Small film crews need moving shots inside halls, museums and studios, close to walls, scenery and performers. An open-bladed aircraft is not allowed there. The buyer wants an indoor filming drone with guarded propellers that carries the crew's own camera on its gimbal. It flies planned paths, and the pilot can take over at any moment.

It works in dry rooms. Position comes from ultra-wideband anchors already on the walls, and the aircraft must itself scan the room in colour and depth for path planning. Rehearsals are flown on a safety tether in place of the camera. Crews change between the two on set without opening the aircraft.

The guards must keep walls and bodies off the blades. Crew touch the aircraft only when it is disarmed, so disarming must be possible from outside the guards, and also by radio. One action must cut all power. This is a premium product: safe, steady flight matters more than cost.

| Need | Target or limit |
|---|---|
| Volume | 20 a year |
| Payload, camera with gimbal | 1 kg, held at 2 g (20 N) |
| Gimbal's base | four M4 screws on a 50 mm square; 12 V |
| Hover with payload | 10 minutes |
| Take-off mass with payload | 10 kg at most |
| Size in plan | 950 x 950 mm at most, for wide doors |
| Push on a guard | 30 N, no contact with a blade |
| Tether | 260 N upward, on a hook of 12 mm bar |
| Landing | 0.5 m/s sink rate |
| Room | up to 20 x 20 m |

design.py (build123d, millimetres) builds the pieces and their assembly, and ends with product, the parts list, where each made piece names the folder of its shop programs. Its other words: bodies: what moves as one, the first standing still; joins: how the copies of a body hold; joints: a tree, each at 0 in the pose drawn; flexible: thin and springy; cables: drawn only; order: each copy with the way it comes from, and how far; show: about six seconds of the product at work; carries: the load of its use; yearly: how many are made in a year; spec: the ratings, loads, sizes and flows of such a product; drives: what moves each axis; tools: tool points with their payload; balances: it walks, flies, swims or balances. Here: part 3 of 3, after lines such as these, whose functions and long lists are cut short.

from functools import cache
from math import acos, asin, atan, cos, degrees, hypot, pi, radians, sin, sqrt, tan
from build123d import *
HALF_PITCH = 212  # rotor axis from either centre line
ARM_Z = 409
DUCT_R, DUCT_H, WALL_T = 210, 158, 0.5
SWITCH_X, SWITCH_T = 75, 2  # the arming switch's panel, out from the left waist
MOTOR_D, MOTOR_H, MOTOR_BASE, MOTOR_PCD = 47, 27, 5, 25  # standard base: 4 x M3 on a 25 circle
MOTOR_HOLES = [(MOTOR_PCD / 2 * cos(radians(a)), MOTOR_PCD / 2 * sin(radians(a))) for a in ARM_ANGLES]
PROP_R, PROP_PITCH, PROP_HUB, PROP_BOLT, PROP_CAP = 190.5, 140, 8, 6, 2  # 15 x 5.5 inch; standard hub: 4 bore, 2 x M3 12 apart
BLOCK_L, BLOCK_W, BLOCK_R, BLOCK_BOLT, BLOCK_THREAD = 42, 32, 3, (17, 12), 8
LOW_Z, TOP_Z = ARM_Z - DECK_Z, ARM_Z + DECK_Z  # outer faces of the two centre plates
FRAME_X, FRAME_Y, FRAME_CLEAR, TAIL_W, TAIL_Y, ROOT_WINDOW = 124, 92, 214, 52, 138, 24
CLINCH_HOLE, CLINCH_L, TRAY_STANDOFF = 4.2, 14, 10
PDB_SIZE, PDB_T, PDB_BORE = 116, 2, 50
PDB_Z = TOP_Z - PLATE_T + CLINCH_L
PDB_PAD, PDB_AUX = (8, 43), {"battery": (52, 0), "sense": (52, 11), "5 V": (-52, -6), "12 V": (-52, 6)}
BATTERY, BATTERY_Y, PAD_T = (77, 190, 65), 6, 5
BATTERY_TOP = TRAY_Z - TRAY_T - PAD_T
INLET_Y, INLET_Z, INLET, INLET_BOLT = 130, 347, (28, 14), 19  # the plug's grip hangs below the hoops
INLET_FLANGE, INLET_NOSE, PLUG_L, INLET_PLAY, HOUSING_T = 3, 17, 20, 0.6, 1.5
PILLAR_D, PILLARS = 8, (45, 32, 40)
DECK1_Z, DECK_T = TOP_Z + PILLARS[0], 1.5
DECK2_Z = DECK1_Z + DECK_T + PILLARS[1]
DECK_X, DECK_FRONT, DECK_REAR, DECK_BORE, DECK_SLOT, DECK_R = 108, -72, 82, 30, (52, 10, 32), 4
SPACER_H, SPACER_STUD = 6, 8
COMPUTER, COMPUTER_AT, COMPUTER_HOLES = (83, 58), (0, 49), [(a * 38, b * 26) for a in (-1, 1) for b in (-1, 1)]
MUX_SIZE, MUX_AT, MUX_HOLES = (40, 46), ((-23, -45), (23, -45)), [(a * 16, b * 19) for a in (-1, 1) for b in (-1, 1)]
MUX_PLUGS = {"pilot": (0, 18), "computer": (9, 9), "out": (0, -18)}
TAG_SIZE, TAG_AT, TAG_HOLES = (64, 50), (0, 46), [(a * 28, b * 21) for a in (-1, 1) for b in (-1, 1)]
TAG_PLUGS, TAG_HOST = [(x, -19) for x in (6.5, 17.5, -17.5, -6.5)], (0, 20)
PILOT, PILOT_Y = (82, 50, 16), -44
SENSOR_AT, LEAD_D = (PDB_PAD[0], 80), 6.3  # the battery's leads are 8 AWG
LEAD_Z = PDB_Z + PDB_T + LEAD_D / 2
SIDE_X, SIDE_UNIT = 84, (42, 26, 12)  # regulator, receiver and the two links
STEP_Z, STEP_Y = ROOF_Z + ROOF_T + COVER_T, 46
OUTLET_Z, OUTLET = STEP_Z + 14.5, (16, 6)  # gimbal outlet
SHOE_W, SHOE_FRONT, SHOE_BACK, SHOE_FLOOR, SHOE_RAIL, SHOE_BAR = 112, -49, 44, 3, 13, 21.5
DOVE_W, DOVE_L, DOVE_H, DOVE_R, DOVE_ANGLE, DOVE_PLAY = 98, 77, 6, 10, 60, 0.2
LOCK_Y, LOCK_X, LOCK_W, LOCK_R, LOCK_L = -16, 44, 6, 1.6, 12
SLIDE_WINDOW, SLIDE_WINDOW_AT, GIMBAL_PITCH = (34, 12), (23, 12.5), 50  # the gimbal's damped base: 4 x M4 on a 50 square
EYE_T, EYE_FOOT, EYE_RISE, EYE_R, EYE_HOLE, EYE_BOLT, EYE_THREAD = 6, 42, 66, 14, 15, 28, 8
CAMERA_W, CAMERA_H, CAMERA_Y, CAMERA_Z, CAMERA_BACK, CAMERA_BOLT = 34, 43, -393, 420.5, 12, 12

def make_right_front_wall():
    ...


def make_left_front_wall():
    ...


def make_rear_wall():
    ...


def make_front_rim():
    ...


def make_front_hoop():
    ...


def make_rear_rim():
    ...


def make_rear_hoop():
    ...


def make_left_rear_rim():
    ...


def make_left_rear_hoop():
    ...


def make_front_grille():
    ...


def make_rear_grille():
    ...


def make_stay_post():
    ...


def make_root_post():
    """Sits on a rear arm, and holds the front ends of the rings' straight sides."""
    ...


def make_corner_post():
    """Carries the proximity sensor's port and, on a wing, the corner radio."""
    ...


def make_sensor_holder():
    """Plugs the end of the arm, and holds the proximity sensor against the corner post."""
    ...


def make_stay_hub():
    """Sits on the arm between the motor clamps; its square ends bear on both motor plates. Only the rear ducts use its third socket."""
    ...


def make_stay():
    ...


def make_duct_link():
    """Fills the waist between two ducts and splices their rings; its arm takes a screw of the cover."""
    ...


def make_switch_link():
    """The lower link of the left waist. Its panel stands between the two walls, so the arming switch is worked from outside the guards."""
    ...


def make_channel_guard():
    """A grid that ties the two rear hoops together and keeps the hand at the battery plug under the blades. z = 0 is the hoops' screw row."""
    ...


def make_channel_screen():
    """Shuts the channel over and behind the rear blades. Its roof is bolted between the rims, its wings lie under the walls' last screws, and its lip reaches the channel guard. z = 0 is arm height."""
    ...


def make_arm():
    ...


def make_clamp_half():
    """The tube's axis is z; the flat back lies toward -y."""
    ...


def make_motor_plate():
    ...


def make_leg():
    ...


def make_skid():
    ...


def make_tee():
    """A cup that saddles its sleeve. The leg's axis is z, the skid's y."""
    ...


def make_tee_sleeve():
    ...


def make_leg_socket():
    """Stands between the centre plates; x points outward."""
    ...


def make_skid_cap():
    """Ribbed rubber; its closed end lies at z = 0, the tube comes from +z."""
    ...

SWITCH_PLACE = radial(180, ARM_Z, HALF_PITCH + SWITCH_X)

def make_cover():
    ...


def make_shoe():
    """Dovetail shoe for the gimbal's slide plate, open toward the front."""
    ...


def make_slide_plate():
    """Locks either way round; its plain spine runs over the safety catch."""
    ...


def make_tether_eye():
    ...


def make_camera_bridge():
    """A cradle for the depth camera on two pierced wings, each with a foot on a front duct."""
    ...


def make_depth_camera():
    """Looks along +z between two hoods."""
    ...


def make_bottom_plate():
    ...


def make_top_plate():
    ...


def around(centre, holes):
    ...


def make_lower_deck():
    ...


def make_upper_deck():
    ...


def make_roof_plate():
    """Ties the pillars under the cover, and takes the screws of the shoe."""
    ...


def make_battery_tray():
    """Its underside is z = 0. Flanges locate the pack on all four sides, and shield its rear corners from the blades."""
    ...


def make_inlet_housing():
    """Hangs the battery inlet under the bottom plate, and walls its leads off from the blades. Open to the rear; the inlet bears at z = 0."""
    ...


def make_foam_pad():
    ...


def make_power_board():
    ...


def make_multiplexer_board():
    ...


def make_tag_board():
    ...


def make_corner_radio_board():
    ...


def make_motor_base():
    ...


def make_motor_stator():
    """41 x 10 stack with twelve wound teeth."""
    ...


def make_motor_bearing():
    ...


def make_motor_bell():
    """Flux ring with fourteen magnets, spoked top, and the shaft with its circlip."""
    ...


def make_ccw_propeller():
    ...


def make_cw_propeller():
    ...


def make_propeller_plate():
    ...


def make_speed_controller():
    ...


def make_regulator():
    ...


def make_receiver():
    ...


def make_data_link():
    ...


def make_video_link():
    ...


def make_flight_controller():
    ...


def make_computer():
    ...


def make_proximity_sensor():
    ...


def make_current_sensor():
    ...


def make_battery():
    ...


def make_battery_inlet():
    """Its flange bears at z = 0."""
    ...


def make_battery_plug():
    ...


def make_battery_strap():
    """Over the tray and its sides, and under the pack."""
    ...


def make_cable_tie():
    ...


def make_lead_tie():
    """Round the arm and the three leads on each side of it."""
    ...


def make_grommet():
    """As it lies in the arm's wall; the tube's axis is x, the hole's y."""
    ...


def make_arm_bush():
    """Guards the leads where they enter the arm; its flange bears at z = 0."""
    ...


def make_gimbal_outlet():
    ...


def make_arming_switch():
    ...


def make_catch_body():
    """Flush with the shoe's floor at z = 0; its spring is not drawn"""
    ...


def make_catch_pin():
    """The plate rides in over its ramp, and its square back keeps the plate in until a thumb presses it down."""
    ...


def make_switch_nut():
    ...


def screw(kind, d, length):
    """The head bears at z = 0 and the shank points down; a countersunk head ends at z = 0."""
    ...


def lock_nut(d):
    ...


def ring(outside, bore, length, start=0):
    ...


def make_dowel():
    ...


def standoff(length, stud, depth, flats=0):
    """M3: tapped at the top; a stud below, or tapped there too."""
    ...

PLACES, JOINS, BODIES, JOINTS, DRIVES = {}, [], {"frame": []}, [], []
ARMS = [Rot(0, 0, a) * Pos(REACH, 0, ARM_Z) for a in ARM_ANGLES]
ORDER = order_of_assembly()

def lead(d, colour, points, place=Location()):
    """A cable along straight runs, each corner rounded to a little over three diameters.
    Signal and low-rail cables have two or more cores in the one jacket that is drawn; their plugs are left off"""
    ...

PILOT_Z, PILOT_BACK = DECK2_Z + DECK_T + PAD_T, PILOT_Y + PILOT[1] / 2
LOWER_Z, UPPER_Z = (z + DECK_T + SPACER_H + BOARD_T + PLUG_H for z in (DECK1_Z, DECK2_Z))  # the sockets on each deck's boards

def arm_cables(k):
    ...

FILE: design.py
def centre_cables():
    cables, aux, side, slot = [], PDB_Z + PDB_T + 6, SIDE_X - SIDE_UNIT[0] / 2, DECK_SLOT[0]
    grip = INLET_Z - INLET_NOSE - PLUG_L
    for colour, b in (("red", 1), ("black", -1)):
        cables.append(lead(LEAD_D, colour, [(7 * b, INLET_Y - 42, BATTERY_TOP - BATTERY[2]), (7 * b, INLET_Y - 42, grip - 21), (7 * b, INLET_Y, grip - 21), (7 * b, INLET_Y, grip)]))
        cables.append(lead(LEAD_D, colour, [(b * PDB_PAD[0], INLET_Y, INLET_Z + 12), (b * PDB_PAD[0], INLET_Y, LEAD_Z), (b * PDB_PAD[0], PDB_PAD[1], LEAD_Z)]))
    front, back = COMPUTER_AT[1] - COMPUTER[1] / 2, COMPUTER_AT[1] + COMPUTER[1] / 2
    (fp, fc, fo), (cp, cc, co) = (around(at, MUX_PLUGS.values()) for at in MUX_AT)  # flight and camera multiplexers: pilot, computer, out
    host, outlet = around(TAG_AT, [TAG_HOST])[0], STEP_Y + 12
    low, high, over = DECK1_Z + 8, DECK2_Z + 8, LOWER_Z + 7
    switch, beside = tuple((SWITCH_PLACE * Pos(0, 0, -19)).position), (-BLOCK_W / 2 - 3, ARM_Z + 9)  # between the leg socket and the front wall, under the top plate
    for d, colour, route in (
        (2.6, "red", [(*PDB_AUX["battery"], aux), (*PDB_AUX["battery"], low), (side, 0, low)]),  # battery voltage to the regulator
        (2.6, "red", [(side, 5, low + 3), (30, 5, low + 3), (30, front, low + 3)]),  # 5 V to the computer
        (2, "red", [(*PDB_AUX["5 V"], aux), (*PDB_AUX["5 V"], high + 5), (-slot, -32, high + 5), (-PILOT[0] / 2, -32, high + 5)]),  # 5 V to the flight controller
        (2, "red", [(side, -9, low), (slot, -9, low), (slot, -9, high + 5), (slot, -32, high + 5), (PILOT[0] / 2, -32, high + 5)]),  # its backup
        (2, "yellow", [(*PDB_AUX["12 V"], aux), (*PDB_AUX["12 V"], high), (-side, PDB_AUX["12 V"][1], high)]),  # 12 V to the video link
        (2, "yellow", [(-side, 9, high + 3), (-45, 9, high + 3), (-45, 9, 538), (-3, 76, 538), (-3, 76, OUTLET_Z), (-3, outlet, OUTLET_Z)]),  # 12 V and video, gimbal
        (2, "orange", [(-side, -9, low), (-44, -12, low), (-44, -12, over + 5), (*fp, over + 5), (*fp, LOWER_Z)]),  # receiver to the flight multiplexer
        (2, "orange", [(-side, 9, low), (-42, 9, low), (-42, 9, over + 8), (-18, -18, over + 8), (*cp, over + 8), (*cp, LOWER_Z)]),  # and to the camera multiplexer
        (2, "green", [(*fc, LOWER_Z), (*fc, over), (fc[0] - 4, -10, over), (fc[0] - 4, front, over)]),  # computer to both
        (2, "green", [(*cc, LOWER_Z), (*cc, over), (cc[0], front, over)]),
        (2, "white", [(*fo, LOWER_Z), (*fo, over), (fo[0], -82, over), (fo[0], -82, high + 5), (fo[0], PILOT_Y - PILOT[1] / 2, high + 5)]),  # commands to the flight controller
        (2, "white", [(*co, LOWER_Z), (*co, over + 3), (slot, -2, over + 3), (slot, -2, 538), (3, 76, 538), (3, 76, OUTLET_Z), (3, outlet, OUTLET_Z)]),  # commands to the gimbal
        *[(1.6, colour, [(x, host[1], UPPER_Z), (x, host[1], UPPER_Z + 8), (x, 94, UPPER_Z + 8), (x, 94, low + 7), (x, back, low + 7)])
          for colour, x in (("red", host[0] - 1), ("grey", host[0] + 1))],  # tag to the computer: supply pair and serial pair
        (2, "blue", [(25, front, low + 8), (25, 9, low + 8), (slot, 9, low + 8), (slot, 9, high), (side, 9, high)]),  # computer to the data link
        (3, "white", [(0, CAMERA_Y + CAMERA_BACK, CAMERA_Z), (0, -114, CAMERA_Z), (0, -114, over - 2), (16, -78, over - 2), (16, front, over - 2)]),  # depth camera, USB
        (2, "black", [switch, (-FRAME_X - 26, 0, ARM_Z), (-FRAME_X, *beside), (-78, *beside), (-68, -3, beside[1]), (-slot - 3, -3, DECK1_Z - 4), (-slot - 3, -3, high + 9),
                      (-32, -11, high + 9), (-32, PILOT_BACK, high + 9)]),  # arming switch: up through the slots of top plate and decks, out of the blades' reach
        (2, "orange", [(-side, 0, low), (-slot, 0, low), (-slot, 0, high + 5), (-26, 0, high + 5), (-26, PILOT_BACK, high + 5)]),  # receiver straight to the flight controller
        (2, "blue", [(32, front, low + 11), (32, 3, low + 11), (slot - 2, 3, low + 11), (slot - 2, 3, high + 4), (22, 3, high + 4), (22, PILOT_BACK, high + 4)]),  # serial link, computer to flight controller
        (1.6, "yellow", [(slot, PDB_AUX["sense"][1] + 2, aux), (slot, PDB_AUX["sense"][1] + 2, high + 11), (26, PDB_AUX["sense"][1] + 2, high + 11), (26, PILOT_BACK, high + 11)]),  # pack voltage
        (2, "black", [(*SENSOR_AT, TOP_Z + 24), (*SENSOR_AT, TOP_Z + 33), (28, 92, TOP_Z + 33), (28, 92, high + 8), (37, 72, high + 8), (37, 10, high + 8), (32, -8, high + 8), (32, PILOT_BACK, high + 8)]),  # current sensor
    ):
        cables.append(lead(d, colour, route))
    return cables


if __name__ == "__main__":
    assembly = Compound(children=[
        *[place * make_right_front_wall() for place in PLACES["Right front wall"]],  # Right front wall
        *[place * make_left_front_wall() for place in PLACES["Left front wall"]],  # Left front wall
        *[place * make_rear_wall() for place in PLACES["Rear wall"]],  # Rear wall
        *[place * make_front_rim() for place in PLACES["Front rim"]],  # Front rim
        *[place * make_front_hoop() for place in PLACES["Front hoop"]],  # Front hoop
        *[place * make_rear_rim() for place in PLACES["Rear rim"]],  # Rear rim
        *[place * make_rear_hoop() for place in PLACES["Rear hoop"]],  # Rear hoop
        *[place * make_left_rear_rim() for place in PLACES["Left rear rim"]],  # Left rear rim
        *[place * make_left_rear_hoop() for place in PLACES["Left rear hoop"]],  # Left rear hoop
        *[place * make_stay_post() for place in PLACES["Stay post"]],  # Stay post
        *[place * make_root_post() for place in PLACES["Root post"]],  # Root post
        *[place * make_corner_post() for place in PLACES["Corner post"]],  # Corner post
        *[place * make_sensor_holder() for place in PLACES["Sensor holder"]],  # Sensor holder
        *[place * make_stay_hub() for place in PLACES["Stay hub"]],  # Stay hub
        *[place * make_stay() for place in PLACES["Stay"]],  # Stay
        *[place * make_duct_link() for place in PLACES["Duct link"]],  # Duct link
        *[place * make_switch_link() for place in PLACES["Switch link"]],  # Switch link
        *[place * make_channel_guard() for place in PLACES["Channel guard"]],  # Channel guard
        *[place * make_channel_screen() for place in PLACES["Channel screen"]],  # Channel screen
        *[place * make_arm() for place in PLACES["Arm"]],  # Arm
        *[place * make_clamp_half() for place in PLACES["Clamp half"]],  # Clamp half
        *[place * make_motor_plate() for place in PLACES["Motor plate"]],  # Motor plate
        *[place * make_leg() for place in PLACES["Leg"]],  # Leg
        *[place * make_skid() for place in PLACES["Skid"]],  # Skid
        *[place * make_tee() for place in PLACES["Tee"]],  # Tee
        *[place * make_tee_sleeve() for place in PLACES["Tee sleeve"]],  # Tee sleeve
        *[place * make_leg_socket() for place in PLACES["Leg socket"]],  # Leg socket
        *[place * make_cover() for place in PLACES["Cover"]],  # Cover
        *[place * make_shoe() for place in PLACES["Shoe"]],  # Shoe
        *[place * make_slide_plate() for place in PLACES["Slide plate"]],  # Slide plate
        *[place * make_tether_eye() for place in PLACES["Tether eye"]],  # Tether eye

        *[place * make_camera_bridge() for place in PLACES["Camera bridge"]],  # Camera bridge
        *[place * make_bottom_plate() for place in PLACES["Bottom plate"]],  # Bottom plate
        *[place * make_top_plate() for place in PLACES["Top plate"]],  # Top plate
        *[place * make_lower_deck() for place in PLACES["Lower deck"]],  # Lower deck
        *[place * make_upper_deck() for place in PLACES["Upper deck"]],  # Upper deck
        *[place * make_roof_plate() for place in PLACES["Roof plate"]],  # Roof plate
        *[place * make_battery_tray() for place in PLACES["Battery tray"]],  # Battery tray
        *[place * make_inlet_housing() for place in PLACES["Inlet housing"]],  # Inlet housing
        *[place * make_foam_pad() for place in PLACES["Foam pad"]],  # Foam pad
        *[place * make_power_board() for place in PLACES["Power board"]],  # Power board
        *[place * make_multiplexer_board() for place in PLACES["Multiplexer board"]],  # Multiplexer board
        *[place * make_tag_board() for place in PLACES["Tag board"]],  # Tag board
        *[place * make_corner_radio_board() for place in PLACES["Corner radio board"]],  # Corner radio board
        *[place * make_motor_base() for place in PLACES["Motor base"]],  # Motor base
        *[place * make_motor_stator() for place in PLACES["Motor stator"]],  # Motor stator
        *[place * make_motor_bearing() for place in PLACES["Motor bearing"]],  # Motor bearing
        *[place * make_motor_bell() for place in PLACES["Motor bell"]],  # Motor bell
        *[place * make_ccw_propeller() for place in PLACES["CCW propeller"]],  # CCW propeller
        *[place * make_cw_propeller() for place in PLACES["CW propeller"]],  # CW propeller
        *[place * make_propeller_plate() for place in PLACES["Propeller plate"]],  # Propeller plate
        *[place * make_speed_controller() for place in PLACES["Speed controller"]],  # Speed controller
        *[place * make_battery() for place in PLACES["Battery"]],  # Battery
        *[place * make_battery_inlet() for place in PLACES["Battery inlet"]],  # Battery inlet
        *[place * make_battery_plug() for place in PLACES["Battery plug"]],  # Battery plug
        *[place * make_battery_strap() for place in PLACES["Battery strap"]],  # Battery strap
        *[place * make_cable_tie() for place in PLACES["Cable tie"]],  # Cable tie
        *[place * make_lead_tie() for place in PLACES["Lead tie"]],  # Lead tie
        *[place * make_current_sensor() for place in PLACES["Current sensor"]],  # Current sensor
        *[place * make_regulator() for place in PLACES["Regulator"]],  # Regulator
        *[place * make_receiver() for place in PLACES["Receiver"]],  # Receiver
        *[place * make_data_link() for place in PLACES["Data link"]],  # Data link
        *[place * make_video_link() for place in PLACES["Video link"]],  # Video link
        *[place * make_flight_controller() for place in PLACES["Flight controller"]],  # Flight controller
        *[place * make_computer() for place in PLACES["Computer"]],  # Computer
        *[place * make_depth_camera() for place in PLACES["Depth camera"]],  # Depth camera
        *[place * make_proximity_sensor() for place in PLACES["Proximity sensor"]],  # Proximity sensor
        *[place * make_gimbal_outlet() for place in PLACES["Gimbal outlet"]],  # Gimbal outlet
        *[place * make_arming_switch() for place in PLACES["Arming switch"]],  # Arming switch
        *[place * make_switch_nut() for place in PLACES["Switch nut"]],  # Switch nut
        *[place * make_catch_body() for place in PLACES["Catch body"]],  # Catch body
        *[place * make_catch_pin() for place in PLACES["Catch pin"]],  # Catch pin
        *[place * make_front_grille() for place in PLACES["Front grille"]],  # Front grille
        *[place * make_rear_grille() for place in PLACES["Rear grille"]],  # Rear grille
        *[place * make_skid_cap() for place in PLACES["Red cap"]],  # Red cap
        *[place * make_skid_cap() for place in PLACES["Black cap"]],  # Black cap
        *[place * make_grommet() for place in PLACES["Grommet"]],  # Grommet
        *[place * make_arm_bush() for place in PLACES["Arm bush"]],  # Arm bush
        *[place * standoff(PILLARS[0], 0, 10) for place in PLACES["Lower pillar"]],  # Lower pillar
        *[place * standoff(PILLARS[1], 8, 10) for place in PLACES["Middle pillar"]],  # Middle pillar
        *[place * standoff(PILLARS[2], 8, 10) for place in PLACES["Upper pillar"]],  # Upper pillar
        *[place * standoff(SPACER_H, SPACER_STUD, 5, 5.5) for place in PLACES["Spacer"]],  # Spacer
        *[place * ring(CLINCH_HOLE, 3, CLINCH_L) for place in PLACES["Clinch standoff"]],  # Clinch standoff
        *[place * ring(CLINCH_HOLE, 3, TRAY_STANDOFF) for place in PLACES["Tray standoff"]],  # Tray standoff
        *[place * ring(4, 3, 4, -4) for place in PLACES["Insert"]],  # Insert
        *[place * make_dowel() for place in PLACES["Dowel"]],  # Dowel
        *[place * ring(7, 3.2, 0.5) for place in PLACES["Washer"]],  # Washer
        *[place * lock_nut(3) for place in PLACES["Lock nut M3"]],  # Lock nut M3
        *[place * lock_nut(4) for place in PLACES["Lock nut M4"]],  # Lock nut M4
        *[place * screw("button", 3, 20) for place in PLACES["Rail screw M3x20"]],  # Rail screw M3x20
        *[place * screw("set", 4, LOCK_L) for place in PLACES["Lock screw"]],  # Lock screw
        *[place * screw("button", 3, 10) for place in PLACES["Button screw M3x10"]],  # Button screw M3x10
        *[place * screw("button", 3, 12) for place in PLACES["Button screw M3x12"]],  # Button screw M3x12
        *[place * screw("button", 3, 6) for place in PLACES["Button screw M3x6"]],  # Button screw M3x6
        *[place * screw("button", 3, 8) for place in PLACES["Button screw M3x8"]],  # Button screw M3x8
        *[place * screw("button", 4, 12) for place in PLACES["Button screw M4x12"]],  # Button screw M4x12
        *[place * screw("button", 4, 8) for place in PLACES["Button screw M4x8"]],  # Button screw M4x8
        *[place * screw("cap", 3, 14) for place in PLACES["Cap screw M3x14"]],  # Cap screw M3x14
        *[place * screw("cap", 3, 35) for place in PLACES["Cap screw M3x35"]],  # Cap screw M3x35
        *[place * screw("cap", 3, 45) for place in PLACES["Cap screw M3x45"]],  # Cap screw M3x45
        *[place * screw("cap", 3, 55) for place in PLACES["Cap screw M3x55"]],  # Cap screw M3x55
        *[place * screw("cap", 3, 6) for place in PLACES["Cap screw M3x6"]],  # Cap screw M3x6
        *[place * screw("cap", 4, 40) for place in PLACES["Cap screw M4x40"]],  # Cap screw M4x40
        *[place * screw("sunk", 3, 10) for place in PLACES["Sunk screw M3x10"]],  # Sunk screw M3x10
        *[place * screw("sunk", 3, 12) for place in PLACES["Sunk screw M3x12"]],  # Sunk screw M3x12
        *[place * screw("pan", 2.2, 16) for place in PLACES["Tapping screw 2.2x16"]],  # Tapping screw 2.2x16
        *[place * screw("pan", 2.2, 6.5) for place in PLACES["Tapping screw 2.2x6.5"]],  # Tapping screw 2.2x6.5
    ])


def tapped(x, y, z0, z1, male=False, d=3, pitch=0.5):
    return {"male": male, "d": d, "pitch": pitch, "from": [x, y, z0], "to": [x, y, z1]}


MOTOR = "brushless outrunner motor 4110, 400 rpm/V, 22.2 V 520 W"
CATCH = "spring plunger with a guided, bevelled latch, 7 x 16 press-in body, 3.5 stroke, 4 to 8 N"
THRUST = 23  # N from one rotor at 7300 rpm; eight, less 17% for the coaxial pairs, give 153 N: 1.78 times the 8.75 kg with wiring, and the payload in the eye's place

product = {
    "name": "Indoor filming drone",
    "yearly": 20,
    "pieces": {
        "Right front wall": {"folder": "right_front_wall", "material": "PC", "finish": "white plastic"},
        "Left front wall": {"folder": "left_front_wall", "material": "PC", "finish": "white plastic"},
        "Rear wall": {"folder": "rear_wall", "material": "PC", "finish": "white plastic"},
        "Front rim": {"folder": "front_rim", "material": "aluminium 6063-T6", "finish": "black anodised"},
        "Front hoop": {"folder": "front_hoop", "material": "aluminium 6063-T6", "finish": "black anodised"},
        "Rear rim": {"folder": "rear_rim", "material": "aluminium 6063-T6", "finish": "black anodised"},
        "Rear hoop": {"folder": "rear_hoop", "material": "aluminium 6063-T6", "finish": "black anodised"},
        "Left rear rim": {"folder": "left_rear_rim", "material": "aluminium 6063-T6", "finish": "black anodised"},
        "Left rear hoop": {"folder": "left_rear_hoop", "material": "aluminium 6063-T6", "finish": "black anodised"},
        "Stay post": {"folder": "stay_post", "material": "PA12", "finish": "white plastic"},
        "Root post": {"folder": "root_post", "material": "PA12", "finish": "white plastic"},
        "Corner post": {"folder": "corner_post", "material": "PA12", "finish": "white plastic"},
        "Sensor holder": {"folder": "sensor_holder", "material": "PA12", "finish": "black plastic"},
        "Stay hub": {"folder": "stay_hub", "material": "PA12", "finish": "black plastic"},
        "Stay": {"folder": "stay", "material": "aluminium 7075-T6", "finish": "black anodised"},
        "Duct link": {"folder": "duct_link", "material": "PA12", "finish": "black plastic"},
        "Switch link": {"folder": "switch_link", "material": "PA12", "finish": "white plastic"},
        "Channel guard": {"folder": "channel_guard", "material": "PA12", "finish": "black plastic"},
        "Channel screen": {"folder": "channel_screen", "material": "PC", "finish": "clear"},
        "Arm": {"folder": "arm", "material": "aluminium 7075-T6", "finish": "black anodised"},
        "Clamp half": {"folder": "clamp_half", "material": "aluminium 6061-T6", "finish": "black anodised"},
        "Motor plate": {"folder": "motor_plate", "material": "aluminium 7075-T6", "finish": "black anodised"},
        "Leg": {"folder": "leg", "material": "aluminium 7075-T6", "finish": "black anodised"},
        "Skid": {"folder": "skid", "material": "aluminium 7075-T6", "finish": "black anodised"},
        "Tee": {"folder": "tee", "material": "aluminium 6061-T6", "finish": "black anodised"},
        "Tee sleeve": {"folder": "tee_sleeve", "material": "aluminium 6061-T6", "finish": "black anodised"},
        "Leg socket": {"folder": "leg_socket", "material": "aluminium 6061-T6", "finish": "black anodised"},
        "Cover": {"folder": "cover", "material": "PA12", "finish": "white plastic"},
        "Shoe": {"folder": "shoe", "material": "aluminium 6061-T6", "finish": "black anodised"},
        "Slide plate": {"folder": "slide_plate", "material": "aluminium 6061-T6", "finish": "black anodised"},
        "Tether eye": {"folder": "tether_eye", "material": "aluminium 6061-T6", "finish": "black anodised"},
        "Camera bridge": {"folder": "camera_bridge", "material": "PA12", "finish": "white plastic"},
        "Bottom plate": {"folder": "bottom_plate", "material": "aluminium 6061-T6", "finish": "black anodised"},
        "Top plate": {"folder": "top_plate", "material": "aluminium 6061-T6", "finish": "black anodised"},
        "Lower deck": {"folder": "lower_deck", "material": "phenolic laminate", "finish": "#4a3a28 plastic"},
        "Upper deck": {"folder": "upper_deck", "material": "phenolic laminate", "finish": "#4a3a28 plastic"},
        "Roof plate": {"folder": "roof_plate", "material": "aluminium 6061-T6", "finish": "black anodised"},
        "Battery tray": {"folder": "battery_tray", "material": "aluminium 5052-H32", "finish": "black anodised"},
        "Inlet housing": {"folder": "inlet_housing", "material": "PA12", "finish": "black plastic"},
        "Foam pad": {"folder": "foam_pad", "material": "foam", "finish": "dark grey rubber"},
        "Power board": {"folder": "power_board", "material": "FR4", "finish": "green plastic"},
        "Multiplexer board": {"folder": "multiplexer_board", "material": "FR4", "finish": "green plastic"},
        "Tag board": {"folder": "tag_board", "material": "FR4", "finish": "green plastic"},
        "Corner radio board": {"folder": "corner_radio_board", "material": "FR4", "finish": "green plastic"},
        "Motor base": {"bought": MOTOR, "finish": "black anodised", "material": "aluminium 6061-T6", "grams": 22, "threads": [tapped(x, y, 0, MOTOR_BASE) for x, y in MOTOR_HOLES]},
        "Motor stator": {"bought": MOTOR, "finish": "copper", "material": "copper", "grams": 58},
        "Motor bearing": {"bought": MOTOR, "finish": "steel", "material": "bearing steel 100Cr6", "grams": 1},
        "Motor bell": {"bought": MOTOR, "finish": "black anodised", "material": "aluminium 6061-T6", "grams": 43, "threads": [tapped(0, b * PROP_BOLT, MOTOR_H, MOTOR_H - 5) for b in (-1, 1)]},
        "CCW propeller": {"bought": "carbon propeller 15 x 5.5, anticlockwise", "finish": "black plastic", "material": "carbon fibre", "grams": 22},
        "CW propeller": {"bought": "carbon propeller 15 x 5.5, clockwise", "finish": "black plastic", "material": "carbon fibre", "grams": 22},
        "Propeller plate": {"bought": "propeller washer plate, 4 bore, holes 12 apart", "finish": "aluminium", "material": "aluminium 6061-T6", "grams": 1.5},
        "Speed controller": {"bought": "brushless speed controller 6S 40 A, opto, with XT30 plug", "finish": "black plastic", "material": "FR4", "grams": 26},
        "Battery": {"bought": "lithium polymer pack 6S 22.2 V 16 Ah 15C with protection board and thermistor", "finish": "#27407a plastic", "material": "PVC", "grams": 1900},
        "Battery inlet": {"bought": "keyed anti-spark battery socket for a panel, 150 A, 250 A peak", "finish": "yellow plastic", "material": "PA6", "grams": 26},
        "Battery plug": {"bought": "keyed battery plug, 150 A, 250 A peak", "finish": "yellow plastic", "material": "PA6", "grams": 21},
        "Battery strap": {"bought": "hook and loop strap 20 x 400", "finish": "black fabric", "material": "fabric", "grams": 7, "flexible": True},
        "Cable tie": {"bought": "cable tie 3.6 x 140", "finish": "black plastic", "material": "PA6", "grams": 0.5, "flexible": True},
        "Lead tie": {"bought": "cable tie 2.5 x 150", "finish": "black plastic", "material": "PA6", "grams": 0.4, "flexible": True},
        "Current sensor": {"bought": "Hall current sensor 250 A, 5 V", "finish": "blue plastic", "material": "PBT-GF30", "grams": 10},
        "Regulator": {"bought": "step-down regulator module 6S to 5 V 6 A, two outputs", "finish": "blue plastic", "material": "FR4", "grams": 20},
        "Receiver": {"bought": "radio receiver 2.4 GHz, 12 channels, pulse outputs and two-way serial bus, 5 V", "finish": "black plastic", "material": "ABS", "grams": 15},
        "Data link": {"bought": "data radio 5 GHz, USB, 5 V 2 W", "finish": "grey plastic", "material": "ABS", "grams": 22},
        "Video link": {"bought": "video transmitter 5.8 GHz, 12 V 3 W", "finish": "aluminium", "material": "aluminium 6061-T6", "grams": 28},
        "Flight controller": {"bought": "flight controller with inertial unit, 8 motor outputs, 5 V 2 W", "finish": "black plastic", "material": "ABS", "grams": 38},
        "Computer": {"bought": "single-board computer 83 x 58 with heat sink, 5 V 10 W", "finish": "#1c4f8c plastic", "material": "FR4", "grams": 60},
        "Depth camera": {"bought": "colour and depth camera, USB-C, 5 V 2 W", "finish": "black plastic", "material": "ABS", "grams": 30, "threads": [tapped(0, b * CAMERA_BOLT, -CAMERA_BACK, 6 - CAMERA_BACK) for b in (-1, 1)]},
        "Proximity sensor": {"bought": "ultrasonic range sensor, I2C, 5 V", "finish": "black plastic", "material": "ABS", "grams": 5},
        "Gimbal outlet": {"bought": "keyed panel socket, 10 poles, 3 A", "finish": "light grey plastic", "material": "PA6", "grams": 2},
        "Arming switch": {"bought": "latching panel push button, 7 mm bush, 24 V 0.5 A", "finish": "red plastic", "material": "PA6", "grams": 3, "threads": [tapped(0, 0, -SWITCH_T, 3, True, 7, 0.75)]},
        "Switch nut": {"bought": "panel nut M7 x 0.75", "finish": "steel", "material": "brass C360", "grams": 1, "threads": [tapped(0, 0, 0, 2, False, 7, 0.75)]},
        "Catch body": {"bought": CATCH, "finish": "blackened steel", "material": "free-cutting steel 11SMnPb30", "grams": 3},
        "Catch pin": {"bought": CATCH, "finish": "blackened steel", "material": "steel C45", "grams": 1.2},
        "Front grille": {"bought": "braided cord 1 mm, 4 m", "finish": "dark grey plastic", "material": "PA6", "grams": 4, "flexible": True},
        "Rear grille": {"bought": "braided cord 1 mm, 4 m long", "finish": "dark grey plastic", "material": "PA6", "grams": 4, "flexible": True},
        "Red cap": {"bought": "ribbed rubber skid cap for 16 mm tube, red", "finish": "#d8322c rubber", "material": "rubber", "grams": 16},
        "Black cap": {"bought": "ribbed rubber skid cap for 16 mm tube, black", "finish": "black rubber", "material": "rubber", "grams": 16},
        "Grommet": {"bought": "rubber grommet, 12 bore, for a 15 hole", "finish": "black rubber", "material": "rubber", "grams": 0.4},
        "Arm bush": {"bought": "rubber cable bush, 20 bore, for a 23 hole", "finish": "black rubber", "material": "rubber", "grams": 0.7},
        "Lower pillar": {"bought": "round aluminium standoff M3 x 45, female both ends", "finish": "orange anodised", "material": "aluminium 6061-T6", "grams": 5.7, "threads": [tapped(0, 0, 0, 10), tapped(0, 0, PILLARS[0], PILLARS[0] - 10)]},
        "Middle pillar": {"bought": "round aluminium standoff M3 x 32, male and female", "finish": "orange anodised", "material": "aluminium 6061-T6", "grams": 4.3, "threads": [tapped(0, 0, 0, -8, True), tapped(0, 0, PILLARS[1], PILLARS[1] - 10)]},
        "Upper pillar": {"bought": "round aluminium standoff M3 x 40, male and female", "finish": "orange anodised", "material": "aluminium 6061-T6", "grams": 5.4, "threads": [tapped(0, 0, 0, -8, True), tapped(0, 0, PILLARS[2], PILLARS[2] - 10)]},
        "Spacer": {"bought": "hexagon aluminium spacer M3 x 6, male and female, stud 8", "finish": "aluminium", "material": "aluminium 6061-T6", "grams": 0.5, "threads": [tapped(0, 0, 0, -SPACER_STUD, True), tapped(0, 0, SPACER_H, SPACER_H - 5)]},
        "Clinch standoff": {"bought": "STANDOFF M3x14"},
        "Tray standoff": {"bought": "STANDOFF M3x10"},
        "Insert": {"bought": "INSERT M3x4"},
        "Dowel": {"bought": "ISO2338 3x6"},
        "Washer": {"bought": "ISO7089 M3"},
        "Lock nut M3": {"bought": "ISO10511 M3"},
        "Lock nut M4": {"bought": "ISO10511 M4"},
        "Rail screw M3x20": {"bought": "ISO7380 M3x20", "finish": "stainless steel"},
        "Lock screw": {"bought": "ISO4026 M4x12", "finish": "blackened steel"},
        "Button screw M3x10": {"bought": "ISO7380 M3x10", "finish": "blackened steel"},
        "Button screw M3x12": {"bought": "ISO7380 M3x12", "finish": "blackened steel"},
        "Button screw M3x6": {"bought": "ISO7380 M3x6", "finish": "blackened steel"},
        "Button screw M3x8": {"bought": "ISO7380 M3x8", "finish": "blackened steel"},
        "Button screw M4x12": {"bought": "ISO7380 M4x12", "finish": "blackened steel"},
        "Button screw M4x8": {"bought": "ISO7380 M4x8", "finish": "blackened steel"},
        "Cap screw M3x14": {"bought": "ISO4762 M3x14", "finish": "blackened steel"},
        "Cap screw M3x35": {"bought": "ISO4762 M3x35", "finish": "blackened steel"},
        "Cap screw M3x45": {"bought": "ISO4762 M3x45", "finish": "blackened steel"},
        "Cap screw M3x55": {"bought": "ISO4762 M3x55", "finish": "blackened steel"},
        "Cap screw M3x6": {"bought": "ISO4762 M3x6", "finish": "blackened steel"},
        "Cap screw M4x40": {"bought": "ISO4762 M4x40", "finish": "blackened steel"},
        "Sunk screw M3x10": {"bought": "ISO10642 M3x10", "finish": "blackened steel"},
        "Sunk screw M3x12": {"bought": "ISO10642 M3x12", "finish": "blackened steel"},
        "Tapping screw 2.2x16": {"bought": "TAPPING 2.2x16"},
        "Tapping screw 2.2x6.5": {"bought": "TAPPING 2.2x6.5"},
    },
    "bodies": BODIES,
    "joins": JOINS,
    "joints": JOINTS,
    "drives": DRIVES,
    "tools": [{"on": "Slide plate-1", "at": [0, 0, STEP_Z + SHOE_FLOOR + DOVE_H], "payload_kg": 1}],  # gimbal and camera, on the gimbal's own dampers, take the eye's place
    "balances": True,
    # Rails
    #   22.2 V (19.8 to 25.2): 16 Ah pack, keyed plug, inlet, Hall sensor, 8 AWG to the power board; 75 A in hover with payload (5500 rpm, 0.28 N m), 176 A at full throttle.
    #     The flight controller scales the throttle by the pack's voltage, which keeps a full pack to the same 7300 rpm; plug, sensor and board also bear a burst of 218 A without that.
    #     The pack's board balances and guards the cells on charge. Nothing opens this rail in flight, so it has no fuse; each low rail has a 2 A fuse on the power board.
    #   5 V 2 A: converter on the power board; flight controller, and through it receiver, both multiplexers and current sensor.
    #   5 V 6 A: regulator on the lower deck, fed through a fuse on the power board; computer, and through it depth camera, data link, tag board,
    #     corner radios and proximity sensors; its second output backs the flight controller up.
    #   12 V 2 A: converter on the power board, with a plug that doesn't fit the 5 V socket beside it; video link and gimbal outlet.
    # Loads
    #   Each motor (22 A peak): three 13 AWG phases from its own 40 A speed controller; sensorless, with no brake or encoder.
    #   Each speed controller: two 16 AWG leads from its XT30 socket on the power board and a pulse lead from the flight controller, all inside the arm and tied to it where they leave.
    #   Each proximity sensor and corner radio: a supply pair and a screened I2C pair from its own branch of the tag board's bus switch, inside the arm.
    #   Receiver and computer each reach both multiplexers; one passes the four sticks to the flight controller, the other commands to the gimbal outlet.
    #     A multiplexer's leads end in JST GH plugs of three sizes, so that they can't be swapped: 7 poles from the receiver, 8 from the computer, 6 out.
    #   Receiver to flight controller: a two-way serial lead past the multiplexer, with motor cut, arming and flight mode one way and the battery's state the other.
    #   Computer to flight controller: a two-way serial lead, with position one way and attitude, battery and faults the other, and on by the data link.
    #   Pack voltage: a divider of 11 to 1 on the power board, and its lead to the flight controller, which warns at 21 V and lands at 20.4 V.
    # Stops
    #   The radio's motor cut takes the pulses from all eight controllers, whichever source the multiplexer has chosen.
    #   The latching arming switch, outside the guards in the left waist, opens the common return of their eight opto inputs.
    #   The battery plug, under the channel guard and below the hoops, cuts everything.
    "cables": [*[cable for k in range(len(ARMS)) for cable in arm_cables(k)], *centre_cables()],
    "order": ORDER,
    "show": [
        {"move": {joint["name"]: 360 for joint in JOINTS if "upper" in joint["name"]}, "seconds": 1.5},
        {"move": {joint["name"]: 720 for joint in JOINTS}, "seconds": 1.5},
        {"move": {joint["name"]: 3600 for joint in JOINTS}, "seconds": 3, "steady": True},
    ],
    "carries": [{"on": ["Slide plate-1"], "newtons": 20}],  # the payload at 2 g
    "spec": {
        "grams": 6800,
        "size": [2 * (HALF_PITCH + DUCT_R), 2 * (HALF_PITCH + DUCT_R), STEP_Z + SHOE_FLOOR + DOVE_H + EYE_RISE + EYE_R],
        "mates": [["Slide plate-1", f"holes {GIMBAL_PITCH}"]],
        "volts": 22.2, "watts": 1665, "run_hours": 0.17,  # in hover with payload, on 80% of the pack
        "loads": [*[{"on": f"Motor base-{k + 1}", "newtons": THRUST, "way": [0, 0, 1]} for k in range(len(DRIVES))],
                  {"on": "Tether eye-1", "newtons": 260, "way": [0, 0, 1]}],  # the tether catches three times the weight
    },
}
